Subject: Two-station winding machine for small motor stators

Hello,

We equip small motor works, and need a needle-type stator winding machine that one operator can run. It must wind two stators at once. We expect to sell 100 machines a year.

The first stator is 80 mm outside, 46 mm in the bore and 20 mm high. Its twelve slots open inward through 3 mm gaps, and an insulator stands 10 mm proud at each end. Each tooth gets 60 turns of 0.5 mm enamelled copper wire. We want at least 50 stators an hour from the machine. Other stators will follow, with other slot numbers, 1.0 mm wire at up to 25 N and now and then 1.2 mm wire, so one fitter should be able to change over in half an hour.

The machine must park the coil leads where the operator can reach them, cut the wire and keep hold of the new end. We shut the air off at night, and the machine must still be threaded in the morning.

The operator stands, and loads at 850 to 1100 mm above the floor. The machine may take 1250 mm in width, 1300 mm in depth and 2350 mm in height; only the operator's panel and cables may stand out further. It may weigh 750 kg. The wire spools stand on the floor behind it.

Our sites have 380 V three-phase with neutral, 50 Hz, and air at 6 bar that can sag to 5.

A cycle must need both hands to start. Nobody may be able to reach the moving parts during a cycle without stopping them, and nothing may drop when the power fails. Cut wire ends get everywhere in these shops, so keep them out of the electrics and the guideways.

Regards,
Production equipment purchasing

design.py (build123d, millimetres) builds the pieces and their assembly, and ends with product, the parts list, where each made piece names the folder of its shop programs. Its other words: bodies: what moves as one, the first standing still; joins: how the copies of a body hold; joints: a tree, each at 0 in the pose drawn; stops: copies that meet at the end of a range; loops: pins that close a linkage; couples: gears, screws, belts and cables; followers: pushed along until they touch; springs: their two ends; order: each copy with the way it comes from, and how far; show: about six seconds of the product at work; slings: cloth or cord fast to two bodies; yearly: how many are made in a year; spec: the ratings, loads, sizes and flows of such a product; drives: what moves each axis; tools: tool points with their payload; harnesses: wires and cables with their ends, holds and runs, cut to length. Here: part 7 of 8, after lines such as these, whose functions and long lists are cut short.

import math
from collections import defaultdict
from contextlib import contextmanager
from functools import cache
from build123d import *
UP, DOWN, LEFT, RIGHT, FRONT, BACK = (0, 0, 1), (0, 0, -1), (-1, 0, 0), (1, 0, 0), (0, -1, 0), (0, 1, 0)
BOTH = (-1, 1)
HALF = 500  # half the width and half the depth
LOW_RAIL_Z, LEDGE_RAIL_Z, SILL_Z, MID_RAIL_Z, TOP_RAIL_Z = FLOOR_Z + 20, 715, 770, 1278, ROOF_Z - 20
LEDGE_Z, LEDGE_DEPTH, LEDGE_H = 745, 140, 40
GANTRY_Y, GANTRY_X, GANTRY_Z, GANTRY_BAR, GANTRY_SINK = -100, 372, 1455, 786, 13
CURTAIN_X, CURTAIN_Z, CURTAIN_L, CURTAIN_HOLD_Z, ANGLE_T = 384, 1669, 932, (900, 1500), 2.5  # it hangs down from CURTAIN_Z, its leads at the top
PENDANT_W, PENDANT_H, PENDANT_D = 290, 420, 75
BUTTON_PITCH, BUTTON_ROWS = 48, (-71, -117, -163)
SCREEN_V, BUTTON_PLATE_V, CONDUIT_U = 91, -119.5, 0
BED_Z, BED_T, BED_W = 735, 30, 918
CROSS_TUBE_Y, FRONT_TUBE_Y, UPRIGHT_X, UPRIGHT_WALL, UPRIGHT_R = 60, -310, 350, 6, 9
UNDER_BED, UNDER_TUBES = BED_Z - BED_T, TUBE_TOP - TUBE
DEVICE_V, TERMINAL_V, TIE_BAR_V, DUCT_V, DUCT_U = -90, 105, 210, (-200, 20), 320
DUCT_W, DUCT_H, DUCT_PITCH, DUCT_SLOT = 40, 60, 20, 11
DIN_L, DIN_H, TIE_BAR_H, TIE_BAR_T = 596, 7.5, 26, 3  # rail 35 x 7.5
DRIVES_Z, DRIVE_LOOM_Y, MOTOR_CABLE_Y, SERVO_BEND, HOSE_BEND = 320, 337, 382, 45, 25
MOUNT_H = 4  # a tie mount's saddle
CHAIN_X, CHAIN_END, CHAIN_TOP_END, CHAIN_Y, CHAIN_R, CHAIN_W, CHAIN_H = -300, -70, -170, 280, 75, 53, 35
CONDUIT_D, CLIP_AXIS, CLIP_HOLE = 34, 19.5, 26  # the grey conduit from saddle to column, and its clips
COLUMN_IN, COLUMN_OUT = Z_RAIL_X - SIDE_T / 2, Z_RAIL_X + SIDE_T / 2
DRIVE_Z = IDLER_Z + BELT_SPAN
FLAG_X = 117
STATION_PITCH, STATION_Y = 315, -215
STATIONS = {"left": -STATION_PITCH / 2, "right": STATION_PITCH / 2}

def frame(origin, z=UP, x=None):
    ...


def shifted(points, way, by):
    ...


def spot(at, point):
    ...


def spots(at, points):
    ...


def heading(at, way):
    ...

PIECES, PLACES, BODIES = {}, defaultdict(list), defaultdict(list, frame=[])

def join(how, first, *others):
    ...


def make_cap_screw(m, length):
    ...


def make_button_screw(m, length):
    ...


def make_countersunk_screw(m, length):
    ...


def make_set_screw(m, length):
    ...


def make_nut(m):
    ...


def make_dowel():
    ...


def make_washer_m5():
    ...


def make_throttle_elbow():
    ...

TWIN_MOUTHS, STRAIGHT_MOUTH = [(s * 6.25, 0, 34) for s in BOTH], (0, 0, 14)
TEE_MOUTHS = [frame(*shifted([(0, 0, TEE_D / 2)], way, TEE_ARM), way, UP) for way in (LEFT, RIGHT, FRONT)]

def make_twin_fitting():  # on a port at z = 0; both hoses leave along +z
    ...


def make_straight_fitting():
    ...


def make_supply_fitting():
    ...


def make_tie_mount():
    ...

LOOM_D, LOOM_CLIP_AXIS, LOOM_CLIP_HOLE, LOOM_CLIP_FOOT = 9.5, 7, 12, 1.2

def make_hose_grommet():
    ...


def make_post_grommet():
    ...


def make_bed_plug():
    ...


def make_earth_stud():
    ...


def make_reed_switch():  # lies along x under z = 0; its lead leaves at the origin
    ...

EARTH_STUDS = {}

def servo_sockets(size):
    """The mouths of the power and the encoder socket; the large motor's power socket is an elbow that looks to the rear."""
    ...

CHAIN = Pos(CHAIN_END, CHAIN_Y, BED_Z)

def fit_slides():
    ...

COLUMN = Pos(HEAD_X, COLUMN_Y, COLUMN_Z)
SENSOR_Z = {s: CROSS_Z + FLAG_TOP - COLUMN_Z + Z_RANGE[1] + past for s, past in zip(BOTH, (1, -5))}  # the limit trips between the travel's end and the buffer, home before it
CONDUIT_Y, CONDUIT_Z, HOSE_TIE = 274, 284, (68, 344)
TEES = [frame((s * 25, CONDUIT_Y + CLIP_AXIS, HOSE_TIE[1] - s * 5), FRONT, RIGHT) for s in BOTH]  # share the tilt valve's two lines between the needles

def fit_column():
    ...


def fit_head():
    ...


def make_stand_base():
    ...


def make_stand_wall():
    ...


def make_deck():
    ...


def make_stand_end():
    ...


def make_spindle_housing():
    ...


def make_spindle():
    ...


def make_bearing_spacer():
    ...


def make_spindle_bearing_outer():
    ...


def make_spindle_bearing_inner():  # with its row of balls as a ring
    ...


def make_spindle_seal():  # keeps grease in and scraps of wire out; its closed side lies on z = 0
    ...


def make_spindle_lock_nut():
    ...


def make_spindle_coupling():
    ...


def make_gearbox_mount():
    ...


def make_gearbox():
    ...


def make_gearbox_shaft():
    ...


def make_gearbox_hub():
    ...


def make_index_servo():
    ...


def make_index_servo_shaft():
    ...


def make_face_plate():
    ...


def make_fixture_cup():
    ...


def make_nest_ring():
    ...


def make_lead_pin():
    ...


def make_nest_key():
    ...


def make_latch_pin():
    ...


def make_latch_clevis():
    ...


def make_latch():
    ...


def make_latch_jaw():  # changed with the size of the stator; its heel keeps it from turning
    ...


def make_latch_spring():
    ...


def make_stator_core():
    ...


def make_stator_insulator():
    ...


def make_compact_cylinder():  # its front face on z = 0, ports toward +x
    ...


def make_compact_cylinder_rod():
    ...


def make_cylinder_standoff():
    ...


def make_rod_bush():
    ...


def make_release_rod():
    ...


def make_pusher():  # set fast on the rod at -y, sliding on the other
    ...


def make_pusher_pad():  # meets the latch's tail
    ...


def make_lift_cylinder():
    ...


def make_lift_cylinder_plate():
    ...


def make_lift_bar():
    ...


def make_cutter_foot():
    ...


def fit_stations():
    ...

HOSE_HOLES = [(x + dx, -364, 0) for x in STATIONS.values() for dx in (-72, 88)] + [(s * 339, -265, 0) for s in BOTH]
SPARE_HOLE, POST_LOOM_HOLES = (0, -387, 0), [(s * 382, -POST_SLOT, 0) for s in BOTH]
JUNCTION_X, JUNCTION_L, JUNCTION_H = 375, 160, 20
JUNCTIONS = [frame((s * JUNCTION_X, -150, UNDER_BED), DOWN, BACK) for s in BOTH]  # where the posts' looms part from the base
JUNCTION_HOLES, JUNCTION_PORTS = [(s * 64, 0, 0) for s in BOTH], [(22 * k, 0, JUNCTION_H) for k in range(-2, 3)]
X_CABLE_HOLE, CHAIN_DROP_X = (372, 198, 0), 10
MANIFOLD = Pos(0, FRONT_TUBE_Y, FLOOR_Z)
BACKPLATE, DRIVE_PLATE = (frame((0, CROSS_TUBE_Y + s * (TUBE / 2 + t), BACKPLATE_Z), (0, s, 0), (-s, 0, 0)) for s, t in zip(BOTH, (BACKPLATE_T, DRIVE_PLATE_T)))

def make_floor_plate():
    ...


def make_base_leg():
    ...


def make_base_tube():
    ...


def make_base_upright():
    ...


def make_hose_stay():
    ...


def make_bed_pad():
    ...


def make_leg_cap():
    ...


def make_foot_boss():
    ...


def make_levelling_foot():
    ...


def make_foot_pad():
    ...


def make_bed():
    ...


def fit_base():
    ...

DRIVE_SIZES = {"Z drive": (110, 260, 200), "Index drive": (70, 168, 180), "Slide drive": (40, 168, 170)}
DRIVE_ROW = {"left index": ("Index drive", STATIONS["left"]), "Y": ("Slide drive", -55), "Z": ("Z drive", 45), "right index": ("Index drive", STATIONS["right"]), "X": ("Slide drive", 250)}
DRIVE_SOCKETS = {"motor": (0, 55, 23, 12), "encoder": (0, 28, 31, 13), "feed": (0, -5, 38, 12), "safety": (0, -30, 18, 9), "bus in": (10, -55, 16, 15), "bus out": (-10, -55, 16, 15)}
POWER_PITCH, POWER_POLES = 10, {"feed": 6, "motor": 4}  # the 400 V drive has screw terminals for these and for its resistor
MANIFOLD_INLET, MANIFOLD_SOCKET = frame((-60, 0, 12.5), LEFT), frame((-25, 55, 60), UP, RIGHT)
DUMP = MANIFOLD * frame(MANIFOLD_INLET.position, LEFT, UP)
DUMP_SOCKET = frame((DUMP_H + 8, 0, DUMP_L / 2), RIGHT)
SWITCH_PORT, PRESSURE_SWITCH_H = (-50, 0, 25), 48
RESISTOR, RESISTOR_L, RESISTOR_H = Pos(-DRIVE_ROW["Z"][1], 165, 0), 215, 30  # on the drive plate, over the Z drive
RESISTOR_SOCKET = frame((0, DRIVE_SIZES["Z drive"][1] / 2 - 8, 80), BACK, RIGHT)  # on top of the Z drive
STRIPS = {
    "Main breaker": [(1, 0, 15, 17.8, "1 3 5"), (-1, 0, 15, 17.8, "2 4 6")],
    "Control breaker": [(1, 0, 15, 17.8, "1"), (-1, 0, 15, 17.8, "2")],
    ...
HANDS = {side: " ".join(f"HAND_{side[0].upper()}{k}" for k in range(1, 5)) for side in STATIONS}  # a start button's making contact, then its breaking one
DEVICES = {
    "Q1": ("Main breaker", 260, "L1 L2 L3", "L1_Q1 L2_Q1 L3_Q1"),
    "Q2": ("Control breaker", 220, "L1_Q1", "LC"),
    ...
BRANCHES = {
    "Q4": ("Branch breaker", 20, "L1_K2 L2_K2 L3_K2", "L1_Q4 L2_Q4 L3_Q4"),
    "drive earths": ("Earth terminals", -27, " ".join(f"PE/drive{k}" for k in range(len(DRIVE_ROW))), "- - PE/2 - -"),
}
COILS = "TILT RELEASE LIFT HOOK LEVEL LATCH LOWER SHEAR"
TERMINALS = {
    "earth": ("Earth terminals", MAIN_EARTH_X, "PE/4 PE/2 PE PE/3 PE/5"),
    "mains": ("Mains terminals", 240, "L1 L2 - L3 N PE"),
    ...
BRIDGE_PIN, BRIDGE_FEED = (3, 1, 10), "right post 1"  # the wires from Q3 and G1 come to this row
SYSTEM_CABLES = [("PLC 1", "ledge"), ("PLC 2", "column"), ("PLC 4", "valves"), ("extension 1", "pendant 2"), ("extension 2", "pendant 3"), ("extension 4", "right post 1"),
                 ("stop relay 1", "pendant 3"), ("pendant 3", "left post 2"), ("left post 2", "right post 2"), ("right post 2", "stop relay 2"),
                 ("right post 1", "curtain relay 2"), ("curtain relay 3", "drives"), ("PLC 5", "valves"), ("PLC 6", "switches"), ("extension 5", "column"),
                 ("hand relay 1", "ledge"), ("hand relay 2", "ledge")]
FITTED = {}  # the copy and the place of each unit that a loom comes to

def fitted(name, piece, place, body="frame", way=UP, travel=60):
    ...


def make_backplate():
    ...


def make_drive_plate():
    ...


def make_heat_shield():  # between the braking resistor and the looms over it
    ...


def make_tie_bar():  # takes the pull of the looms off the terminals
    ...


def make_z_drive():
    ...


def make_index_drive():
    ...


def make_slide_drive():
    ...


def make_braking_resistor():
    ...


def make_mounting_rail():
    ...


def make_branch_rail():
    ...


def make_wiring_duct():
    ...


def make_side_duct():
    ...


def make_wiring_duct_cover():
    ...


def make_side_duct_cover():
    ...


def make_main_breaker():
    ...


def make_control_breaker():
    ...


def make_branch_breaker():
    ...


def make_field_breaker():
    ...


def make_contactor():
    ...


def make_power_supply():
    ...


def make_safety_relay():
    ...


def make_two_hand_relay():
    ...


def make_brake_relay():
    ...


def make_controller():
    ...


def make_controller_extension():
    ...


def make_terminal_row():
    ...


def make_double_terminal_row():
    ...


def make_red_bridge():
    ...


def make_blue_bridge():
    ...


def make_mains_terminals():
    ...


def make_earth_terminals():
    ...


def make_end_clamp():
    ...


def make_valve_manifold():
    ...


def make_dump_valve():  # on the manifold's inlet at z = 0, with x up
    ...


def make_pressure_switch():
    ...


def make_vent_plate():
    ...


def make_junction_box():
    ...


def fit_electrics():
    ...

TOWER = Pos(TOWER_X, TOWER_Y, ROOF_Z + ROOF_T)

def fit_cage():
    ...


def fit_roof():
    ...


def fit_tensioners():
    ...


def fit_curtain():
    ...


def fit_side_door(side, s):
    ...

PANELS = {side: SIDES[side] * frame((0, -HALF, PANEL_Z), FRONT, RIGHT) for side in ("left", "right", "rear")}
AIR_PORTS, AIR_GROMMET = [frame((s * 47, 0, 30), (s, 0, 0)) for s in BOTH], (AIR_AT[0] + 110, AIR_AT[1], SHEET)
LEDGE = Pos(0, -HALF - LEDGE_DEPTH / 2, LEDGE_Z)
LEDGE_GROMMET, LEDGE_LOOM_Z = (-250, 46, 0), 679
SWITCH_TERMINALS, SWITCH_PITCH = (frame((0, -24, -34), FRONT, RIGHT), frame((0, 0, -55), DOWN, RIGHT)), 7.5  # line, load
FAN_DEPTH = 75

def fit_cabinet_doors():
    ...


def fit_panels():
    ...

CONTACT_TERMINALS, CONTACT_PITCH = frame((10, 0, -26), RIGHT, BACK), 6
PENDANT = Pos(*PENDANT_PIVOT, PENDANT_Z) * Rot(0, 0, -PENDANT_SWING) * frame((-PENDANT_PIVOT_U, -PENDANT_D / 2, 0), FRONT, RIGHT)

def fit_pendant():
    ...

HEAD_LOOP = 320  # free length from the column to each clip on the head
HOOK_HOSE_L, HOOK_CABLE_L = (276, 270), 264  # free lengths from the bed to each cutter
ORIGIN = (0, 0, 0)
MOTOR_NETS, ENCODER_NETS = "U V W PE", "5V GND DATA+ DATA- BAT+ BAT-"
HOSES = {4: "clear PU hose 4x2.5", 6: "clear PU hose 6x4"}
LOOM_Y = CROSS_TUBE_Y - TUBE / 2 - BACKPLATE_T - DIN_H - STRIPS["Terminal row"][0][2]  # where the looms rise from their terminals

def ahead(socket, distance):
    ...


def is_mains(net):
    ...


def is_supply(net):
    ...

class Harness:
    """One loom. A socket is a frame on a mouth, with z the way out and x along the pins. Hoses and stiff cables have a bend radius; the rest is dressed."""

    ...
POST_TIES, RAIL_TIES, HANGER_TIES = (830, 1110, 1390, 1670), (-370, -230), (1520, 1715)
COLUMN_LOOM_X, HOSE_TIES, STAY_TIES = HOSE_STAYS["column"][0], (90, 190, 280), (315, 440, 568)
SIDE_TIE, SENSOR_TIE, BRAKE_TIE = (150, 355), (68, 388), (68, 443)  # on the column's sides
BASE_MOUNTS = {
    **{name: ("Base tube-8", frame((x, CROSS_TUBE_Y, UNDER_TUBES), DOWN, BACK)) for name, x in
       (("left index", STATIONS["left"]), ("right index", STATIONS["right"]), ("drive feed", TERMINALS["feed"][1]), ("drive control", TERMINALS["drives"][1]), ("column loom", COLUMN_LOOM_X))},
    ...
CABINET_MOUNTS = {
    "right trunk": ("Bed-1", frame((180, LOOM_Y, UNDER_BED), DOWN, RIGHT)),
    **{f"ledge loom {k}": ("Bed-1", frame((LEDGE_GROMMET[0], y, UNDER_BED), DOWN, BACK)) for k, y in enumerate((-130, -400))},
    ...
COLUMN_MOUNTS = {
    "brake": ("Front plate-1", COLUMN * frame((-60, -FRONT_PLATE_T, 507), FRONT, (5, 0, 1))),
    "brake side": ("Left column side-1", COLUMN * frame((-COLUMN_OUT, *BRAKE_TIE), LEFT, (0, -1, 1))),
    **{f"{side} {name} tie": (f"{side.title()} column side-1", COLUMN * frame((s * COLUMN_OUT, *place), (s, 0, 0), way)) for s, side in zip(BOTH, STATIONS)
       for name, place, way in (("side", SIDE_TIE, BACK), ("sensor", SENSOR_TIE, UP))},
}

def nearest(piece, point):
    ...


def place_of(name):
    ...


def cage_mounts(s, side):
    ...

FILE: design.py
def fit_mounts(mounts, body="frame"):
    for name, (on, at) in mounts.items():
        join("glue", last := fitted(name, "Tie mount", at, body, heading(at, UP), 8), on)
    return last

# ---- Backplate

def wire_backplate(name, s, lane, load):
    """The mains wires (s = 1) go round by the right duct and lie low in it, the control wires by the left one and lie high."""
    loom, branches = Harness(name, "End clamp-2"), ([], [])
    strips = [(f"{device} {k + 1}", device, piece, u, strip, nets, strip[0] > 0) for device, (piece, u, *all_nets) in DEVICES.items() for k, (strip, nets) in enumerate(zip(STRIPS[piece], all_nets))]
    strips += [(row, row, piece, u, STRIPS[piece][0], nets, True) for row, (piece, u, nets) in TERMINALS.items()]
    for end, device, piece, u, strip, nets, upper in strips:
        bridged = end in TERMINALS and end != BRIDGE_FEED
        own = [net if net != "-" and is_mains(net) == (s > 0) and not (bridged and is_supply(net)) else "-" for net in nets.split()]
        if set(own) != {"-"}:
            slot, v = round((u + strip[1]) / DUCT_PITCH) * DUCT_PITCH, DUCT_V[upper]
            way_in = spots(BACKPLATE, [(slot, v - strip[0] * (DUCT_W / 2 + 8), DIN_H + strip[2]), (slot, v, lane)])
            branches[upper].append((loom.strip(end, device, piece, strip, " ".join(own)), *way_in))
    low, high = (loom.comb(branches[k], (s, 0, 0), 18, 95, **{"in": f"Wiring duct-{k + 1}"}) for k in range(2))
    loom.lay(low, *spots(BACKPLATE, [(s * DUCT_U, v, lane) for v in DUCT_V]), high, **{"in": f"Side duct-{(s + 3) // 2}"})
    in_turn = [branch[0] for k, turn in ((1, s), (0, -s)) for branch in sorted(branches[k], key=lambda branch: turn * branch[-1][0])]
    for start, end in SYSTEM_CABLES * (s < 0):
        nets = [net for net in loom.pins[start] if net in loom.pins[end] and not is_supply(net) and net != "MOVE_24V"]
        for cores in filter(None, (nets[:4], nets[4:])):
            loom.cable(f"{len(cores)}x0.25 grey cable", {2: 3.8, 3: 4, 4: 4.3}[len(cores)], start, end, nets=cores)
        loom.pins[start] = {net: pin for net, pin in loom.pins[start].items() if net not in nets}
    loom.wire_up(in_turn, load)


def wire_panel():
    wire_backplate("Mains panel", 1, 20, 10)
    wire_backplate("Control panel", -1, 40, 5.2)


def wire_mains():
    switch, gland = place_of("Main switch body-1"), place_of("Cord gland-1")
    line, load = (switch * at for at in SWITCH_TERMINALS)
    cord = Harness("Mains cord", "@right panel", 45)
    cord.terminals("switch", "Main switch body-1", line, SWITCH_PITCH, "L1_IN L2_IN L3_IN N PE")
    cord.ends["supply"], cord.pins["supply"] = {"by": "open", "at": (HALF + 20, HALF, 7), "out": FRONT}, cord.pins["switch"]
    grip, tie = cord.hold(ahead(gland, 16), RIGHT, by="Cord gland-1"), cord.tie("cord", 13)
    (x, _, z), (_, y, gland_z) = cord.at(tie), cord.at(grip)
    cord.lay(grip, (x, y, gland_z), tie, cord.tie("cord 2", 13), (x, LOOM_Y, z), ahead(line, 150), "switch", bend=75)
    cord.lay(grip, (588, y, gland_z), (588, y + 85, 145), (HALF + 20, y + 150, 115), (HALF + 20, 0, 7), "supply")
    cord.cable("5x2.5 rubber cable", 13, "supply", "switch", 10)
    loom = Harness("Switch cable", "@right panel", 45)
    loom.terminals("switch", "Main switch body-1", load, SWITCH_PITCH, "L1 L2 L3 N PE")
    bar, tie = loom.bar_tie(TERMINALS["mains"][1], 10.6), loom.tie("switch cable", 10.6)
    loom.lay(loom.row("mains"), bar, (*loom.at(bar)[:2], loom.at(tie)[2]), tie, *shifted([loom.at(tie)], RIGHT, 25), ahead(load, 30), "switch")
    loom.cable("5x2.5 cable", 10.6, "mains", "switch", 10)


def wire_earths():
    loom = Harness("Base earth", "@bed")
    loom.end("stud", *EARTH_STUDS["base"], "PE")
    tie, (x, y, z) = loom.rise(["earth"], 3.7), loom.at("stud")
    loom.lay(tie, *shifted([loom.at(tie)], UP, 15), (x, y - 4, z - 65), "stud")
    loom.wire_up(["earth", "stud"], 0)
    for part in ("left panel", "right panel", "rear panel", "left door", "right door"):
        loom = Harness(f"{part.capitalize()} earth", f"@{part}" if "panel" in part else "@cabinet front")
        rings = [EARTH_STUDS[name] for name in (f"base at {part}", part)]
        base, far = (loom.end(name, *ring, "PE") for name, ring in zip(("base", "stud"), rings))
        if "panel" in part:
            loom.lay(base, *[spot(ring[2], (8, 0, 130)) for ring in rings], far)  # slack to lift the panel off
        else:
            x, y, z = loom.at(far)
            loom.hang(base, 255, (x, y + 70, z - 120), (x, y + 25, z - 65), far)
        loom.wires.append(["PE", "base.1", "stud.1", "2.5 mm2 green-yellow flex", 0])


# ---- Drives and servos

def drive_socket(axis, socket):
    on, at = FITTED[f"{axis} drive"]
    return on, at * Pos(*DRIVE_SOCKETS[socket][:2], DRIVE_SIZES[DRIVE_ROW[axis][0]][2])


def drive_plug(loom, axis, socket, by, nets="", **more):
    on, at = drive_socket(axis, socket)
    if axis == "Z" and socket in POWER_POLES:
        return loom.terminals(f"{axis} drive {socket}", on, at, POWER_PITCH, nets)
    return loom.end(f"{axis} drive {socket}", on, by, at, nets, keyed=f"marked {axis} {socket}", **more)


def along_drives(loom, plugs, way):
    return loom.comb([(plug, (loom.at(plug)[0], DRIVE_LOOM_Y, loom.at(plug)[2])) for plug in plugs], way, 30)


def to_the_rear(loom, bar, mount, across):
    """From the tie bar over the plates to the tie under the cross tube."""
    tie = loom.tie(mount, across)
    return loom.lay(bar, (loom.at(tie)[0], loom.at(bar)[1], loom.at(tie)[2]), tie)


def wire_drives(after):
    loom = Harness("Drive feed", after)  # twin entries loop the neutral and the logic supply from drive to drive
    lines = {"X": "L3_Q4 - -", "right index": "L2_Q4 - -", "Z": "L1_K2 L2_K2 L3_K2", "Y": "L3_Q4 - -", "left index": "L1_Q4 - -"}
    plugs = [drive_plug(loom, axis, "feed", "pluggable 5.08 6", f"{nets} LC N PE/drive{k}", mm2=2 * 2.5) for k, (axis, nets) in enumerate(lines.items())]
    tie, drop, fork = to_the_rear(loom, loom.rise(["feed"], 10), "drive feed", 10), loom.tie("feed drop", 15), along_drives(loom, plugs, RIGHT)
    (x, y, z), low = loom.at(drop), loom.at(fork)[2]
    upper, lower = ([loom.strip(f"{name} {word}", name, piece, strip, nets) for name, (piece, _, *all_nets) in BRANCHES.items() for strip, nets in zip(STRIPS[piece], all_nets) if strip[0] == s]
                    for s, word in ((1, "in"), (-1, "out")))
    (tie_x, _, tie_z), (_, rail_y, rail_z) = loom.at(tie), loom.at(upper[0])
    over = loom.lay(tie, (tie_x, rail_y, tie_z), loom.hold((tie_x + 25, rail_y, tie_z - 15), (1, 0, -1)))
    for end in upper:
        loom.lay(over, (*loom.at(end)[:2], rail_z + 35), end)
    loom.lay(over, (x, y, tie_z - 35), drop, cover="ties")
    under = loom.lay(drop, (x, y, low), loom.hold((x, y + 90, low), BACK))
    for end in lower:
        ex, ey, _ = loom.at(end)
        loom.lay(end, (ex, ey, z - 5), (x - 20, ey + 30, z - 5), (x, y + 55, low + 25), under)
    loom.lay(under, (x, DRIVE_LOOM_Y, low), fork, cover="ties")
    loom.wire_up(["feed", *upper, *lower, *plugs], 10)

    loom = Harness("Drive control", after)
    plugs = [drive_plug(loom, axis, "safety", "pluggable 3.81 4", "STO1 STO2 MOVE_24V 0V") for axis in DRIVE_ROW]
    bar = loom.rise(["drives"], 9.5)
    tie, drop, fork = to_the_rear(loom, bar, "drive control", 9.5), loom.tie("control drop", 9.5), along_drives(loom, plugs, LEFT)
    (x, y, z), low = loom.at(drop), loom.at(fork)[2]
    split = loom.lay(tie, *shifted([loom.at(tie)], BACK, 70), (x, y, z + 60), drop, (x, y, low), loom.hold((x, y + 60, low), BACK), cover="ties")
    loom.lay(split, (x, DRIVE_LOOM_Y, low), fork)
    fan = place_of("Filter fan-1") * frame((0, 45, -FAN_DEPTH), DOWN, RIGHT)
    loom.lay(split, (x, fan.position.Y, low), ahead(fan, 60), loom.end("fan", "Filter fan-1", "pluggable 3.81 2", fan, "+24V 0V", after="@left panel"))
    for start, end in zip(["drives", *plugs], plugs):
        loom.cable("4x0.34 yellow cable", 4.6, start, end, 0.2)
    loom.cable("2x0.34 cable", 4, "drives", "fan", 0.3)
    guard = place_of("Braking resistor-1") * frame((RESISTOR_L / 2 - 15, 0, RESISTOR_H / 2), RIGHT, BACK)
    loom.end("thermal switch", "Braking resistor-1", "lead", guard, "K1_FEED K1_COIL")
    loom.lay(tie, *[(loom.at(tie)[0], guard.position.Y, height) for height in (loom.at(tie)[2], guard.position.Z)], "thermal switch")
    loom.cable("2x0.5 cable", 5, "drives", "thermal switch")
    first = drive_plug(loom, "left index", "bus in", "RJ45")
    bus_x, _, bus_z = loom.at(first)
    loom.lay(split, (x, y + 90, low), (x, y + 160, bus_z), (x, DRIVE_LOOM_Y, bus_z), (bus_x, DRIVE_LOOM_Y, bus_z), first)
    loom.cable("Cat6 green", 5.5, loom.from_controller(0, bar), first)
    for axis, following in zip(DRIVE_ROW, list(DRIVE_ROW)[1:]):
        loom = Harness(f"Bus to {following} drive", after)
        plugs = drive_plug(loom, axis, "bus out", "RJ45"), drive_plug(loom, following, "bus in", "RJ45")
        loom.lay(plugs[0], *[(loom.at(plug)[0], DRIVE_LOOM_Y + 15, bus_z) for plug in plugs], plugs[1])
        loom.cable("Cat6 green", 5.5, *plugs)


def wire_resistor(after):
    loom, (drive, at) = Harness("Resistor leads", after), FITTED["Z drive"]
    lead, socket = place_of("Braking resistor-1") * frame((15 - RESISTOR_L / 2, 0, RESISTOR_H / 2), LEFT, BACK), at * RESISTOR_SOCKET
    loom.end("resistor", "Braking resistor-1", "lead", lead, pitch=20)
    loom.terminals("drive", drive, socket, POWER_PITCH, "DC_LINK CHOPPER")
    (x, y, z), (plug_x, plug_y, _) = ahead(lead, 35), loom.at("drive")
    loom.lay("resistor", (x, y, z), (x, plug_y, z), (plug_x, plug_y, z), "drive", cover="twisted")
    loom.wires += [[net, f"resistor.{k + 1}", f"drive.{k + 1}", "1.5 mm2 white silicone 600 V", 2.5] for k, net in enumerate(("DC_LINK", "CHOPPER"))]


def servo_cables(loom, axis, motor, size, amps, **more):
    """The power and the encoder cable of one axis. Gives the fork where they meet behind the drive, and the two plugs on the motor."""
    tag = "".join(word[0] for word in axis.upper().split())
    nets = [" ".join(net if net == "PE" else f"{tag}_{net}" for net in names.split()) for names in (MOTOR_NETS, ENCODER_NETS)]
    power = ("M23 6", "4x2.5 screened chain cable", 9.6) if size > 100 else ("M12 power 4", "4x0.75 screened chain cable", 6.9)
    fork, plugs = loom.hold((DRIVE_ROW[axis][1], MOTOR_CABLE_Y, DRIVES_Z + (132 if size > 100 else 110)), UP), []
    for socket, drive_by, (motor_by, kind, d), mouth, names in zip(("motor", "encoder"), ("pluggable 5.08 4", "D-sub 9"), (power, ("M12 8", "6x0.25 screened chain cable", 6)), servo_sockets(size), nets):
        start = drive_plug(loom, axis, socket, drive_by, names)
        loom.lay(start, (*loom.at(fork)[:2], loom.at(start)[2]), fork, bend=8 * d)
        plugs.append(loom.end(f"{axis} servo {socket}", motor, motor_by, place_of(motor) * mouth, names, **more))
        loom.cable(kind, d, start, plugs[-1], amps)
    return fork, plugs


def wire_servos(after):
    for k, side in enumerate(STATIONS):
        loom = Harness(f"{side.title()} index servo", after, SERVO_BEND)
        fork, plugs = servo_cables(loom, f"{side} index", f"Index servo-{k + 1}", 80, 5.5)
        (x, _, z), y = loom.at(tie := loom.tie(f"{side} index", 11)), STATION_Y + 155
        split = loom.lay(fork, (x, MOTOR_CABLE_Y, z), tie, (x, y, z), loom.hold((x, y, z - 50), UP), cover="ties", bend=50)
        for plug in plugs:
            loom.lay(split, (x, y, loom.at(plug)[2]), plug, bend=55)
    loom = Harness("X servo", "Slide servo-2", SERVO_BEND)
    fork, plugs = servo_cables(loom, "X", "Slide servo-1", 60, 2.8)
    x, y, _ = X_CABLE_HOLE
    split = loom.lay(fork, *shifted([loom.at(fork)], UP, 60), (x - 12, y, 610), loom.hold((x - 12, y, 680), UP), cover="ties")
    for plug, dy in zip(plugs, (-4, 6)):
        px, _, pz = loom.at(plug)
        loom.lay(split, (x - 12, y + dy, 700), (px, y + dy, pz), plug)


# ---- Column

def at_valve(loom, name, valve, port, mouth):
    fitting, at = FITTED[f"{valve} valve {port}"]
    return loom.end(f"{name} valve {port}", fitting, "fitting", at * Pos(*mouth))


def at_tee(loom, tee, mouth):
    return loom.end(f"tee {tee + 1} {('left', 'right', 'stem')[mouth]}", f"Hose tee-{tee + 1}", "fitting", COLUMN * TEES[tee] * TEE_MOUTHS[mouth])


def hose(loom, start, name, elbow, tube):
    """A hose from an end to a cylinder's throttle elbow; gives both ends."""
    end = loom.end(name, elbow, "fitting", place_of(elbow) * frame((21, 0, 10.8) if tube == 6 else (15, 0, 8.4), RIGHT))
    loom.cable(HOSES[tube], tube, start, end)
    return start, end


def reed_cable(loom, row, name, net):
    """The cable of a cylinder's switch; gives its end there."""
    switch, at = FITTED[f"{name} switch"]
    end = loom.end(f"{name} switch", switch, "lead", at, f"+24V/{net} {net}")
    loom.cable("2x0.25 grey chain cable", 3, row, end, 0.02)
    return end


def up_to(loom, end, fork):
    """From a mouth that looks up, into a fork over it."""
    loom.lay(end, *shifted([loom.at(end)], UP, 55), *shifted([loom.at(fork)], DOWN, 30), fork)


def wire_column(after):
    loom = Harness("Column", after, HOSE_BEND)
    tie = to_the_rear(loom, loom.rise(["column"], 10), "column loom", 14)
    x, _, z = loom.at(tie)
    # to the valves
    bar, branch, stay = loom.rise(["valves"], 8), loom.hold((x, -70, z), BACK), [loom.stay_tie("column", height, 1, 10.5) for height in STAY_TIES[::-1]]
    loom.lay(bar, (x, loom.at(bar)[1], z), branch)
    valves = loom.lay(tie, branch, (x, loom.at(stay[0])[1], z), *stay, bend=50, cover="ties")
    up_to(loom, loom.end("manifold", "Valve manifold-1", "D-sub 9", MANIFOLD * MANIFOLD_SOCKET, f"{COILS} 0V"), valves)
    loom.cable("9x0.25 cable", 6.2, "valves", "manifold", 0.4)
    up_to(loom, loom.end("dump valve", "Dump valve-1", "M8 4", DUMP * DUMP_SOCKET, "- - 0V/dump MOVE_24V"), valves)
    loom.cable("2x0.34 cable", 4, "valves", "dump valve")
    up_to(loom, loom.end("pressure switch", "Pressure switch-1", "M8 3", place_of("Pressure switch-1") * Pos(0, 0, PRESSURE_SWITCH_H), "+24V AIR_OK 0V/switch"), valves)
    loom.cable("3x0.25 cable", 4, "valves", "pressure switch")
    # from the drives through the bed and the chain
    under = loom.hold((CHAIN_DROP_X, CHAIN_Y, UNDER_BED - 25), UP)
    loom.lay(tie, (x, 180, z), (CHAIN_DROP_X, CHAIN_Y, z), under, cover="ties")
    z_fork, z_plugs = servo_cables(loom, "Z", "Z servo-1", 130, 11.9)
    y_fork, y_plugs = servo_cables(loom, "Y", "Slide servo-2", 60, 2.8, exit=UP)
    for fork in (z_fork, y_fork):
        loom.lay(fork, *shifted([loom.at(fork)], UP, 50), *shifted([loom.at(under)], DOWN, 50), under, cover="ties", bend=SERVO_BEND)
    fixed = loom.hold(spot(CHAIN, (7, 0, CHAIN_H / 2)), LEFT, tie="Drag chain-1")
    low, high = (loom.hold(ahead(place_of(clip), CLIP_AXIS), way, by=clip) for clip, way in (("Conduit clip-1", LEFT), ("Conduit clip-2", UP)))
    loom.lay(under, (CHAIN_DROP_X, CHAIN_Y, loom.at(fixed)[2]), fixed, bend=CHAIN_R)
    loom.hang(fixed, round(loom.at(fixed)[0] + loom.at(low)[0] - 2 * CHAIN_X + math.pi * CHAIN_R), low, chain=True)
    loom.hang(low, 353, (-15, 284, 938), (20, 290, 1008), high, cover="grey conduit 28")
    arch = loom.lay(low, (-55, CHAIN_Y + 10, loom.at(low)[2]), (25, 345, 990), loom.hold((50, 375, 975), (25, 30, -15)), bend=SERVO_BEND)
    for plug, length in zip(y_plugs, (160, 185)):
        px, py, _ = loom.at(plug)
        loom.hang(arch, length, (px + 15, py, 955), plug)
    power, encoder = z_plugs
    loom.hang(high, 108, power)
    loom.lay(high, encoder)
    # along the column's sides, and over to the head
    for k, (s, side, net) in enumerate(zip(BOTH, STATIONS, ("Z_TOP", "Z_HOME"))):
        tie, out = loom.tie(f"{side} side tie", 8.5 if s < 0 else 4.6), s * (COLUMN_OUT + 7)
        loom.lay(high, *spots(COLUMN, [(0, CONDUIT_Y, CONDUIT_Z + 32), (out, CONDUIT_Y - 40, SIDE_TIE[1])]), tie)
        sensor = loom.end(f"{side} sensor", f"Z sensor-{k + 1}", "lead", COLUMN * Pos(s * FLAG_X, 27, SENSOR_Z[s] + 7), f"+24V 0V {net}")
        near, crown = loom.lay(tie, spot(COLUMN, (out, SENSOR_TIE[0], SIDE_TIE[1])), loom.tie(f"{side} sensor tie", 6.5)), SENSOR_TIE[1] + 36 - s * 10
        loom.lay(near, *spots(COLUMN, [(out, SENSOR_TIE[0], crown), (s * FLAG_X, 27, crown)]), sensor, bend=22, cover="spiral")
        loom.cable("3x0.34 chain cable", 4.6, "column", sensor)
        if s < 0:
            clip, brake = loom.tie("brake", 7.5), loom.end("brake", "Z brake-1", "lead", COLUMN * frame((-12, -21, DRIVE_Z + 51.5), (-1, 0, 3), BACK), "BRAKE 0V/brake")
            _, y, top = spot(COLUMN.inverse(), loom.at(clip))
            beside = loom.lay(tie, spot(COLUMN, (out, SIDE_TIE[0] - 25, SIDE_TIE[1])), loom.tie("brake side", 7.5))
            loom.lay(beside, spot(COLUMN, (out - 12, y - 2, top - 12)), clip, cover="spiral")
            loom.hang(clip, 58, brake, cover="spiral")
            loom.cable("2x0.75 chain cable", 5.5, "column", brake, 1)
        tie = loom.hold(spot(COLUMN, (s * HOSE_TIE[0], CONDUIT_Y + CLIP_AXIS - 3.5, HOSE_TIE[1])), RIGHT, tie="Conduit bracket-1")
        clip, at = FITTED[f"{side} loom clip"]
        head_x, head_y, head_z = loom.at(head := loom.hold(ahead(at, LOOM_CLIP_AXIS), FRONT, by=clip))
        loom.hang(tie, HEAD_LOOP + s * 10, (head_x + s * 15, head_y + 130, head_z - 60), head, cover="white spiral")  # only this loop flexes with the stroke
        for j, (port, length) in enumerate((("A", 80), ("B", 70))):
            start, end = hose(loom, at_tee(loom, j, k), f"{side} tilt {port}", f"Small throttle elbow-{2 * k + j + 1}", 4)
            loom.lay(start, *([spot(COLUMN * TEES[0], (0, -10, 16))] if j > k else []), tie)  # one passes over the other tee
            loom.hang(head, length, end)
        loom.lay(high, *spots(COLUMN, [(0, CONDUIT_Y, CONDUIT_Z + 25), (s * 40, CONDUIT_Y + 4, HOSE_TIE[1])]), tie, bend=18)
        loom.hang(head, 54, reed_cable(loom, "column", f"{side} tilt", f"LEVEL_{side[0].upper()}"))
    for j, (port, length) in enumerate((("A", 60), ("B", 52))):
        start, stem = at_valve(loom, "tilt", "tilt", port, STRAIGHT_MOUTH), at_tee(loom, j, 2)
        up_to(loom, start, valves)
        loom.hang(high, length, stem)
        loom.cable(HOSES[4], 4, start, stem)


# ---- Air

def wire_air(after):
    loom = Harness("Air supply", "@left panel", 35)
    inlet, outlet = (place_of(f"Supply fitting-{k}") * Pos(0, 0, 18) for k in (1, 2))
    ends = loom.end("service unit", "Supply fitting-2", "fitting", outlet), loom.end("manifold", "Supply fitting-1", "fitting", inlet)
    upper, lower = loom.tie("air 0", 8), loom.tie("air 1", 8)
    (x, _, z), (floor_x, _, floor_z), hole_y = loom.at(upper), loom.at(lower), spot(PANELS["left"], AIR_GROMMET)[1]
    loom.lay(ends[0], (outlet.position.X, hole_y, z), (x, hole_y, z), upper, (x, -110, z), (floor_x, -110, floor_z), lower, (floor_x, FRONT_TUBE_Y, floor_z), ahead(inlet, 60), ends[1])
    loom.cable("blue PU hose 8x5", 8, *ends)

    loom = Harness("Station hoses", after, HOSE_BEND)
    foot, middle, crown = (loom.stay_tie("station", z, -1, 27) for z in STAY_TIES)
    loom.lay(foot, middle, crown, cover="ties")
    bar = loom.rise(["switches"], 8)
    for k, (s, side) in enumerate(zip(BOTH, STATIONS)):
        holes = {"lift": HOSE_HOLES[2 * k], "hook": HOSE_HOLES[2 * k + 1], "release": HOSE_HOLES[4 + k]}
        inner, outer, last = (loom.tie(f"{side} hoses {j}", across) for j, across in enumerate((14.5, 14.5, 9)))
        z = loom.at(inner)[2]
        loom.lay(crown, (*loom.at(crown)[:2], z), inner, outer, bend=40, cover="ties")
        if s < 0:
            (x, y, high), (bar_x, bar_y, bar_z) = loom.at(tie := loom.tie("switch loom", 8)), loom.at(bar)
            loom.lay(bar, (bar_x, bar_y, bar_z + 22), (bar_x - 35, bar_y - 45, bar_z + 50), (x, y + 45, high), tie, (x, y - 40, high), (x, FRONT_TUBE_Y + 60, z - 14), (x, FRONT_TUBE_Y, z - 14), outer, cover="ties")
        for first, valve, net in zip((1, 5, 9), ("release", "lift", "hook"), ("BACK", "DOWN", "SHUT")):
            x, y, _ = holes[valve]
            under = loom.tie(holes[valve], 9)
            corner = (x, loom.at(under)[1], z - 8)
            if abs(x) < HOSE_TIES[1]:
                loom.lay(crown, *shifted([loom.at(crown)], UP, 22), corner, under, cover="ties")
            else:
                loom.lay(outer, *[last] * (abs(x) > HOSE_TIES[2]), (x, FRONT_TUBE_Y, z), corner, under, cover="ties")
            # a grommet grips these in the bed, with putty in the gaps beside them, so that no scrap of wire falls past them, and only the hooks' loops over it flex with the lift
            grip = loom.hold((x, y, BED_Z - BED_T / 2), UP, by=f"Hose grommet-{HOSE_HOLES.index(holes[valve]) + 1}")
            loom.lay(under, (x, loom.at(under)[1], UNDER_BED - 35), (x, y, UNDER_BED - 10), grip)
            for j, port in enumerate("AB"):
                start, end = hose(loom, at_valve(loom, f"{side} {valve}", valve, port, TWIN_MOUTHS[k]), f"{side} {valve} {port}", f"Throttle elbow-{first + 2 * k + j}", 6)
                up_to(loom, start, foot)
                ex, ey, ez = loom.at(end)
                if valve == "hook":
                    loom.hang(grip, HOOK_HOSE_L[j], (ex - 15, ey - 25, ez - 110), end)
                else:
                    dx, dy = (s * BOTH[j] * 3.3, 0) if valve == "release" else (0, -BOTH[j] * 3.3)
                    loom.lay(grip, (x + dx, y + dy, BED_Z + 8), (ex, ey, ez - 25) if valve == "release" else (ex, y + dy, ez), end)
            if f"{side} {valve} switch" in FITTED:
                ex, ey, ez = loom.at(end := reed_cable(loom, "switches", f"{side} {valve}", f"{net}_{side[0].upper()}"))
                if valve == "hook":
                    loom.hang(grip, HOOK_CABLE_L, (ex + 5, ey - 55, ez - 115), end)
                else:
                    dx, dy = (0, 5.5) if valve == "release" else (-5.5, 0)
                    loom.lay(grip, (x + dx, y + dy, BED_Z + 18), (ex, ey, ez - 35) if valve == "release" else (x + dx, ey, ez), end, bend=15)


# ---- Enclosure

def wire_trunk(k, s, side):
    loom, rows = Harness(f"{side.title()} trunk", LAST_CABINET_MOUNT), [f"{side} post {j}" for j in (1, 2)]
    bar, leads = loom.rise(rows, 9.5), JUNCTIONS[k] * frame((JUNCTION_L / 2, 0, MOUNT_H + 9.5 / 2), RIGHT, BACK)
    x, _, z = leads.position
    fork = loom.lay(bar, (loom.at(bar)[0], LOOM_Y, z), *([loom.tie("right trunk", 9.5)] if s > 0 else []), loom.hold((x - s * 55, LOOM_Y, z), RIGHT), cover="ties")
    for hand, row in zip(BOTH, rows):
        lead, cores = leads * Pos(hand * 6, 0, 0), len(loom.pins[row])
        loom.lay(fork, (lead.position.X, LOOM_Y, z), end := loom.end(f"box {row}", f"Junction box-{k + 1}", "lead", lead, " ".join(loom.pins[row])))
        loom.cable(*{2: ("2x0.5 cable", 5), 8: ("8x0.25 cable", 5.9)}[cores], row, end, 0.85 if cores == 2 else 0.35)


def wire_post(k, s, side):
    loom, hole = Harness(f"{side.title()} post", "@roof"), POST_LOOM_HOLES[k]
    nets = {"curtain": "+24V OSSD1 0V OSSD2" if s > 0 else "+24V - 0V", "break sensor": f"+24V - - BREAK_{side[0].upper()}",
            **{f"door {j + 1}": f"STOP_A{link} STOP_A{link + 1} STOP_B{link} STOP_B{link + 1}" for j, link in enumerate((2 * k + 1, 2 * k + 2))},
            **({"tower": "AMBER RED 0V GREEN BUZZER"} if s > 0 else {"lamp": "+24V - 0V"})}
    plugs = {name: loom.end(f"{name} plug", f"Junction box-{k + 1}", "M12 8" if name == "tower" else "M12 5", JUNCTIONS[k] * Pos(*port), nets[name],
                            keyed=f"{'B' if 'door' in name else 'A'}-coded, marked {name}", fitted_in_place=True)
             for name, port in zip(nets, JUNCTION_PORTS)}
    tube_z = loom.at(under_tube := loom.tie(f"{side} post loom", 13))[2]
    loom.lay(loom.comb([(plug, (*loom.at(plug)[:2], tube_z)) for plug in plugs.values()], FRONT, 28, 100), under_tube)
    post = [loom.tie(f"{side} post {height}", 13) for height in POST_TIES]
    grip = loom.hold((*hole[:2], BED_Z - BED_T / 2), UP, by=f"Post grommet-{k + 1}")
    x, y, _ = loom.at(post[0])
    loom.lay(under_tube, (*hole[:2], tube_z), grip, (*hole[:2], BED_Z + 20), (x, y, BED_Z + 20), post[0], cover="spiral")
    loom.lay(*post, cover="ties")
    plug = place_of(f"Curtain socket-{k + 1}") * frame((-16, 0, -28), DOWN)
    curtain = loom.end("curtain", f"Curtain socket-{k + 1}", "lead", plug, nets["curtain"])
    loom.lay(post[-1], (x, y, CURTAIN_Z + 66), (s * 412, y - 8, CURTAIN_Z + 70), ahead(plug, 26), curtain)
    loom.cable("4x0.34 cable", 5, plugs[curtain], curtain, 0.15)
    # along the top rail to the door switches
    front, rear = (loom.tie(f"{side} rail {along}", 10.5) for along in RAIL_TIES)
    under_beam = TOP_RAIL_Z - 30
    fork = loom.lay(post[-1], (x, y, TOP_RAIL_Z), front, rear, (x, -195, TOP_RAIL_Z), (x, -150, under_beam), loom.hold((x, -120, under_beam), BACK))
    for j in range(2):
        switch, door = nearest("Door switch", (s * HALF, BOTH[j] * HALF, TOP_RAIL_Z)), f"door {j + 1}"
        lead = place_of(switch) * frame((0, 5, -40), BACK)
        loom.end(door, switch, "lead", lead, nets[door])
        loom.lay(fork, (x, -85, under_beam), *shifted([ahead(lead, 20 + 6 * j)], FRONT, 35), ahead(lead, 20 + 6 * j), door)
        loom.cable("4x0.34 grey cable", 5, plugs[door], door)
    # behind the gantry to the tensioner's break sensor
    lower, upper = (loom.tie(f"{side} hanger {height}", 4) for height in HANGER_TIES)
    lead, behind = place_of(f"Tensioner-{k + 1}") * frame((0, 110, 40), BACK), loom.at(upper)[1]
    loom.end("break sensor", f"Tensioner-{k + 1}", "lead", lead, nets["break sensor"])
    loom.lay(fork, (x, -95, under_beam), (s * (GANTRY_X + 35), behind, under_beam), (s * GANTRY_X, behind, under_beam), upper, lower, (s * GANTRY_X, behind, GANTRY_Z), loom.tie(f"{side} bar", 4),
             (lead.position.X, behind, GANTRY_Z), (lead.position.X, behind, lead.position.Z), "break sensor")
    loom.cable("2x0.34 grey cable", 4, plugs["break sensor"], "break sensor")
    if s < 0:
        lead = place_of("Lamp-1") * frame((-374, 0, 18), LEFT)
        loom.lay(rear, (x, lead.position.Y, TOP_RAIL_Z), loom.end("lamp", "Lamp-1", "lead", lead, nets["lamp"]))
        loom.cable("2x0.5 white cable", 5, plugs["lamp"], "lamp", 0.7)
    else:
        loom.lay(post[-1], (x, y, TOP_RAIL_Z - 5), loom.end("tower", "Tower base-1", "M12 5", TOWER * frame(ORIGIN, DOWN, BACK), nets["tower"], exit=RIGHT))
        loom.cable("5x0.34 grey cable", 5.5, plugs["tower"], "tower", 0.2)


def contact(loom, name, number, nets):
    socket = place_of(f"Contact block-{number}") * CONTACT_TERMINALS
    return loom.terminals(name, f"Contact block-{number}", socket, CONTACT_PITCH, nets), socket


def wire_ledge():
    loom = Harness("Ledge", "@ledge")
    bar, ties = loom.rise(["ledge"], 10), [loom.tie(f"ledge loom {k}", 10) for k in range(2)]
    (x, y, _), z = spot(LEDGE, LEDGE_GROMMET), loom.at(ties[0])[2]
    fork = loom.stripped(["ledge"], (x, y, LEDGE_Z - LEDGE_H + 6), "frame")
    for hand in HANDS.values():  # a cable to each start button, so that no damage joins the two
        loom.cable("4x0.25 cable", 4.8, "ledge", fork, nets=hand.split())
    loom.cable("3x0.25 cable", 4.3, "ledge", fork, nets=["+24V", "PAUSE", "RESUME"])
    loom.lay(bar, (*loom.at(bar)[:2], z), (x, -80, z), *ties, (x, -425, z), (x, -460, LEDGE_LOOM_Z), (x, y, LEDGE_LOOM_Z), fork)
    nets = {"left start": HANDS["left"], "pause": "- +24V PAUSE -", "resume": "- +24V RESUME -", "right start": HANDS["right"]}
    buttons = [contact(loom, name, k + 1, nets[name])[0] for k, name in enumerate(nets)]
    for pair, way in ((buttons[:2], RIGHT), (buttons[2:], LEFT)):
        last = loom.comb([(button, (loom.at(button)[0], y, LEDGE_Z - 22)) for button in pair], way, 20)
        loom.lay(last, *([loom.tie("ledge tie", 4)] if way == LEFT else []), (x, y, LEDGE_Z - 20), fork)
    loom.wire_up([fork, *buttons], 0.1)


def wire_pendant():
    loom, depth = Harness("Pendant", "@pendant"), -43
    rows = ["pendant 1", "pendant 2", "pendant 3"]
    bar, tie = loom.rise(rows, 12), loom.tie("pendant loom", 12)
    outlet, inlet = (place_of(f"Conduit fitting-{k}") for k in (1, 2))
    cabinet, box = (loom.hold(ahead(at, 20), heading(at, UP), by=f"Conduit fitting-{k + 1}") for k, at in enumerate((outlet, inlet)))
    loom.lay(bar, *shifted([loom.at(bar)], UP, 60), *shifted([loom.at(tie)], (-1, 1, 0), 30), tie, *shifted([loom.at(tie)], (1, -1, 0), 30), ahead(outlet, -170), cabinet, cover="ties")
    loom.hang(cabinet, 1030, (620, -185, 595), (695, -260, 595), (710, -380, 660), (660, -490, 770), (600, -590, 940), (558, -635, 1090), box, cover="conduit 17")
    trunk, buttons = box, []
    for k, nets in reversed(list(enumerate(("RUN JOG_UP JOG_DOWN AUTO", "HOME INDEX CLAMP HALT", "RESET CUT STEP STOP")))):
        v = BUTTON_ROWS[k]
        fork = spot(PENDANT, (CONDUIT_U, v - 22, -PENDANT_D / 2))
        trunk = loom.lay(trunk, loom.hold(fork, UP) if buttons else loom.stripped(rows, fork, "pendant"))
        row = [contact(loom, net, 5 + 4 * k + j, "STOP_A0 STOP_A1 STOP_B0 STOP_B1" if net == "STOP" else f"- +24V {net} -") for j, net in enumerate(nets.split())]
        for pair, way in ((row[:2], RIGHT), (row[2:], LEFT)):
            branches = [(name, ahead(socket, 22), spot(socket, (0, depth + 26, 22))) for name, socket in pair]
            loom.lay(loom.comb(branches, heading(PENDANT, way), 20), spot(PENDANT, (CONDUIT_U, v, depth)), trunk)
        buttons += [name for name, _ in row]
    data, power = (PENDANT * frame((u, SCREEN_V - 101, -32), FRONT, RIGHT) for u in (CONDUIT_U, -60))
    loom.lay(trunk, loom.end("data", "Touch panel-1", "RJ45", data, fitted_in_place=True))
    loom.lay(trunk, *spots(PENDANT, [(CONDUIT_U, -52, depth), (-60, -45, -32)]), loom.end("power", "Touch panel-1", "pluggable 5.08 2", power, "+24V/panel 0V", fitted_in_place=True))
    loom.lay(trunk, *spots(PENDANT, [(CONDUIT_U, -52, depth), (30, -45, depth), (50, -30, -5)]), loom.end("earth", *EARTH_STUDS["pendant"], "PE/3"))
    loom.cable("3x0.75 cable", 5.7, rows[0], "cores", 0.4, loom.pins[rows[0]])
    for row in rows[1:]:
        loom.cable("8x0.25 cable", 5.9, row, "cores", nets=loom.pins[row])
    loom.wire_up(["cores", "power", "earth"], 0.4)
    loom.wire_up(["cores", *buttons], 0.1)
    loom.cable("Cat6 green", 5.5, loom.from_controller(1, bar), "data")


def wire_machine():
    wire_panel()
    wire_mains()
    wire_earths()
    wire_drives(LAST_CABINET_MOUNT)
    wire_resistor(LAST_CABINET_MOUNT)
    wire_servos(LAST_CABINET_MOUNT)
    wire_column(LAST_COLUMN_MOUNT)
    wire_air(LAST_CABINET_MOUNT)
    for k, (s, side) in enumerate(zip(BOTH, STATIONS)):
        wire_trunk(k, s, side)
        wire_post(k, s, side)
    wire_ledge()
    wire_pendant()


# ======== Order of assembly

fit_base()
fit_mounts(BASE_MOUNTS)
fit_electrics()
fit_stations()
LAST_CABINET_MOUNT = fit_mounts(CABINET_MOUNTS)
fit_slides()
fit_column()
fit_head()
LAST_COLUMN_MOUNT = fit_mounts(COLUMN_MOUNTS, "column")
fit_cage()
fit_mounts({**cage_mounts(-1, "left"), **cage_mounts(1, "right")})
fit_tensioners()
fit_curtain()
fit_cabinet_doors()
fit_panels()
for wall_name in ("left", "right"):
    for hand in BOTH:
        fit_side_door(wall_name, hand)
fit_roof()
fit_pendant()
wire_machine()

if __name__ == "__main__":
    assembly = Compound(children=[
        *[at * make_floor_plate() for at in PLACES["Floor plate"]],  # Floor plate
        *[at * make_base_leg() for at in PLACES["Base leg"]],  # Base leg
        *[at * make_foot_boss() for at in PLACES["Foot boss"]],  # Foot boss
        *[at * make_base_tube() for at in PLACES["Base tube"]],  # Base tube
        *[at * make_base_upright() for at in PLACES["Base upright"]],  # Base upright
        *[at * make_leg_cap() for at in PLACES["Leg cap"]],  # Leg cap
        *[at * make_bed_pad() for at in PLACES["Bed pad"]],  # Bed pad
        *[at * make_hose_stay() for at in PLACES["Hose stay"]],  # Hose stay

        *[at * make_earth_stud() for at in PLACES["Earth stud"]],  # Earth stud
        *[at * make_nut(5) for at in PLACES["Nut M5"]],  # Nut M5
        *[at * make_levelling_foot() for at in PLACES["Levelling foot"]],  # Levelling foot
        *[at * make_foot_pad() for at in PLACES["Foot pad"]],  # Foot pad
        *[at * make_nut(16) for at in PLACES["Nut M16"]],  # Nut M16
        *[at * make_tie_mount() for at in PLACES["Tie mount"]],  # Tie mount
        *[at * make_backplate() for at in PLACES["Backplate"]],  # Backplate
        *[at * make_mounting_rail() for at in PLACES["Mounting rail"]],  # Mounting rail
        *[at * make_button_screw(4, 6) for at in PLACES["Button screw M4x6"]],  # Button screw M4x6
        *[at * make_tie_bar() for at in PLACES["Tie bar"]],  # Tie bar
        *[at * make_cap_screw(4, 8) for at in PLACES["Cap screw M4x8"]],  # Cap screw M4x8
        *[at * make_wiring_duct() for at in PLACES["Wiring duct"]],  # Wiring duct
        *[at * make_side_duct() for at in PLACES["Side duct"]],  # Side duct
        *[at * make_main_breaker() for at in PLACES["Main breaker"]],  # Main breaker
        *[at * make_control_breaker() for at in PLACES["Control breaker"]],  # Control breaker
        *[at * make_contactor() for at in PLACES["Contactor"]],  # Contactor
        *[at * make_power_supply() for at in PLACES["Power supply"]],  # Power supply
        *[at * make_field_breaker() for at in PLACES["Field breaker"]],  # Field breaker
        *[at * make_safety_relay() for at in PLACES["Safety relay"]],  # Safety relay
        *[at * make_two_hand_relay() for at in PLACES["Two-hand relay"]],  # Two-hand relay
        *[at * make_controller() for at in PLACES["Controller"]],  # Controller
        *[at * make_controller_extension() for at in PLACES["Controller extension"]],  # Controller extension
        *[at * make_brake_relay() for at in PLACES["Brake relay"]],  # Brake relay
        *[at * make_earth_terminals() for at in PLACES["Earth terminals"]],  # Earth terminals
        *[at * make_mains_terminals() for at in PLACES["Mains terminals"]],  # Mains terminals
        *[at * make_terminal_row() for at in PLACES["Terminal row"]],  # Terminal row
        *[at * make_double_terminal_row() for at in PLACES["Double terminal row"]],  # Double terminal row
        *[at * make_red_bridge() for at in PLACES["Red bridge"]],  # Red bridge
        *[at * make_blue_bridge() for at in PLACES["Blue bridge"]],  # Blue bridge
        *[at * make_end_clamp() for at in PLACES["End clamp"]],  # End clamp
        *[at * make_wiring_duct_cover() for at in PLACES["Wiring duct cover"]],  # Wiring duct cover
        *[at * make_side_duct_cover() for at in PLACES["Side duct cover"]],  # Side duct cover
        *[at * make_drive_plate() for at in PLACES["Drive plate"]],  # Drive plate
        *[at * make_index_drive() for at in PLACES["Index drive"]],  # Index drive
        *[at * make_cap_screw(5, 10) for at in PLACES["Cap screw M5x10"]],  # Cap screw M5x10
        *[at * make_slide_drive() for at in PLACES["Slide drive"]],  # Slide drive
        *[at * make_z_drive() for at in PLACES["Z drive"]],  # Z drive
        *[at * make_braking_resistor() for at in PLACES["Braking resistor"]],  # Braking resistor
        *[at * make_heat_shield() for at in PLACES["Heat shield"]],  # Heat shield
        *[at * make_branch_rail() for at in PLACES["Branch rail"]],  # Branch rail
        *[at * make_branch_breaker() for at in PLACES["Branch breaker"]],  # Branch breaker
        *[at * make_button_screw(6, 12) for at in PLACES["Button screw M6x12"]],  # Button screw M6x12
        *[at * make_valve_manifold() for at in PLACES["Valve manifold"]],  # Valve manifold
        *[at * make_dump_valve() for at in PLACES["Dump valve"]],  # Dump valve
        *[at * make_supply_fitting() for at in PLACES["Supply fitting"]],  # Supply fitting
        *[at * make_pressure_switch() for at in PLACES["Pressure switch"]],  # Pressure switch
        *[at * make_straight_fitting() for at in PLACES["Straight fitting"]],  # Straight fitting
        *[at * make_twin_fitting() for at in PLACES["Twin fitting"]],  # Twin fitting
        *[at * make_cap_screw(5, 30) for at in PLACES["Cap screw M5x30"]],  # Cap screw M5x30
        *[at * make_bed() for at in PLACES["Bed"]],  # Bed
        *[at * make_vent_plate() for at in PLACES["Vent plate"]],  # Vent plate
        *[at * make_hose_grommet() for at in PLACES["Hose grommet"]],  # Hose grommet
        *[at * make_post_grommet() for at in PLACES["Post grommet"]],  # Post grommet
        *[at * make_bed_plug() for at in PLACES["Bed plug"]],  # Bed plug
        *[at * make_junction_box() for at in PLACES["Junction box"]],  # Junction box
        *[at * make_cap_screw(4, 20) for at in PLACES["Cap screw M4x20"]],  # Cap screw M4x20
        *[at * make_cap_screw(12, 30) for at in PLACES["Cap screw M12x30"]],  # Cap screw M12x30
        *[at * make_dowel() for at in PLACES["Dowel"]],  # Dowel
        *[at * make_stand_base() for at in PLACES["Stand base"]],  # Stand base
        *[at * make_cap_screw(8, 20) for at in PLACES["Cap screw M8x20"]],  # Cap screw M8x20
        *[at * make_stand_wall() for at in PLACES["Stand wall"]],  # Stand wall
        *[at * make_deck() for at in PLACES["Deck"]],  # Deck
        *[at * make_cap_screw(6, 70) for at in PLACES["Cap screw M6x70"]],  # Cap screw M6x70
        *[at * make_stand_end() for at in PLACES["Stand end"]],  # Stand end
        *[at * make_cap_screw(8, 25) for at in PLACES["Cap screw M8x25"]],  # Cap screw M8x25
        *[at * make_rod_bush() for at in PLACES["Rod bush"]],  # Rod bush
        *[at * make_spindle_housing() for at in PLACES["Spindle housing"]],  # Spindle housing
        *[at * make_spindle_bearing_outer() for at in PLACES["Spindle bearing outer"]],  # Spindle bearing outer
        *[at * make_spindle_bearing_inner() for at in PLACES["Spindle bearing inner"]],  # Spindle bearing inner
        *[at * make_spindle_seal() for at in PLACES["Spindle seal"]],  # Spindle seal
        *[at * make_spindle() for at in PLACES["Spindle"]],  # Spindle
        *[at * make_bearing_spacer() for at in PLACES["Bearing spacer"]],  # Bearing spacer
        *[at * make_spindle_lock_nut() for at in PLACES["Spindle lock nut"]],  # Spindle lock nut
        *[at * make_spindle_coupling() for at in PLACES["Spindle coupling"]],  # Spindle coupling
        *[at * make_cap_screw(5, 25) for at in PLACES["Cap screw M5x25"]],  # Cap screw M5x25
        *[at * make_gearbox_mount() for at in PLACES["Gearbox mount"]],  # Gearbox mount
        *[at * make_gearbox() for at in PLACES["Gearbox"]],  # Gearbox
        *[at * make_gearbox_shaft() for at in PLACES["Gearbox shaft"]],  # Gearbox shaft
        *[at * make_gearbox_hub() for at in PLACES["Gearbox hub"]],  # Gearbox hub
        *[at * make_cap_screw(6, 20) for at in PLACES["Cap screw M6x20"]],  # Cap screw M6x20
        *[at * make_index_servo() for at in PLACES["Index servo"]],  # Index servo
        *[at * make_index_servo_shaft() for at in PLACES["Index servo shaft"]],  # Index servo shaft
        *[at * make_face_plate() for at in PLACES["Face plate"]],  # Face plate
        *[at * make_cap_screw(6, 25) for at in PLACES["Cap screw M6x25"]],  # Cap screw M6x25
        *[at * make_fixture_cup() for at in PLACES["Fixture cup"]],  # Fixture cup
        *[at * make_nest_ring() for at in PLACES["Nest ring"]],  # Nest ring
        *[at * make_countersunk_screw(3, 16) for at in PLACES["Countersunk screw M3x16"]],  # Countersunk screw M3x16
        *[at * make_lead_pin() for at in PLACES["Lead pin"]],  # Lead pin
        *[at * make_nest_key() for at in PLACES["Nest key"]],  # Nest key
        *[at * make_latch_clevis() for at in PLACES["Latch clevis"]],  # Latch clevis
        *[at * make_cap_screw(5, 20) for at in PLACES["Cap screw M5x20"]],  # Cap screw M5x20
        *[at * make_stator_core() for at in PLACES["Stator core"]],  # Stator core
        *[at * make_stator_insulator() for at in PLACES["Stator insulator"]],  # Stator insulator
        *[at * make_latch_spring() for at in PLACES["Latch spring"]],  # Latch spring
        *[at * make_latch() for at in PLACES["Latch"]],  # Latch
        *[at * make_latch_pin() for at in PLACES["Latch pin"]],  # Latch pin
        *[at * make_latch_jaw() for at in PLACES["Latch jaw"]],  # Latch jaw
        *[at * make_cap_screw(4, 10) for at in PLACES["Cap screw M4x10"]],  # Cap screw M4x10
        *[at * make_pusher() for at in PLACES["Pusher"]],  # Pusher
        *[at * make_pusher_pad() for at in PLACES["Pusher pad"]],  # Pusher pad
        *[at * make_release_rod() for at in PLACES["Release rod"]],  # Release rod
        *[at * make_set_screw(5, 6) for at in PLACES["Set screw M5x6"]],  # Set screw M5x6
        *[at * make_cylinder_standoff() for at in PLACES["Cylinder standoff"]],  # Cylinder standoff
        *[at * make_compact_cylinder() for at in PLACES["Compact cylinder"]],  # Compact cylinder
        *[at * make_compact_cylinder_rod() for at in PLACES["Compact cylinder rod"]],  # Compact cylinder rod
        *[at * make_cap_screw(5, 90) for at in PLACES["Cap screw M5x90"]],  # Cap screw M5x90
        *[at * make_throttle_elbow() for at in PLACES["Throttle elbow"]],  # Throttle elbow
        *[at * make_reed_switch() for at in PLACES["Reed switch"]],  # Reed switch
        *[at * make_lift_cylinder() for at in PLACES["Lift cylinder"]],  # Lift cylinder
        *[at * make_lift_cylinder_plate() for at in PLACES["Lift cylinder plate"]],  # Lift cylinder plate
        *[at * make_cap_screw(5, 50) for at in PLACES["Cap screw M5x50"]],  # Cap screw M5x50
        *[at * make_lift_bar() for at in PLACES["Lift bar"]],  # Lift bar
        *[at * make_cutter_foot() for at in PLACES["Cutter foot"]],  # Cutter foot
        *[at * make_washer_m5() for at in PLACES["Washer M5"]],  # Washer M5
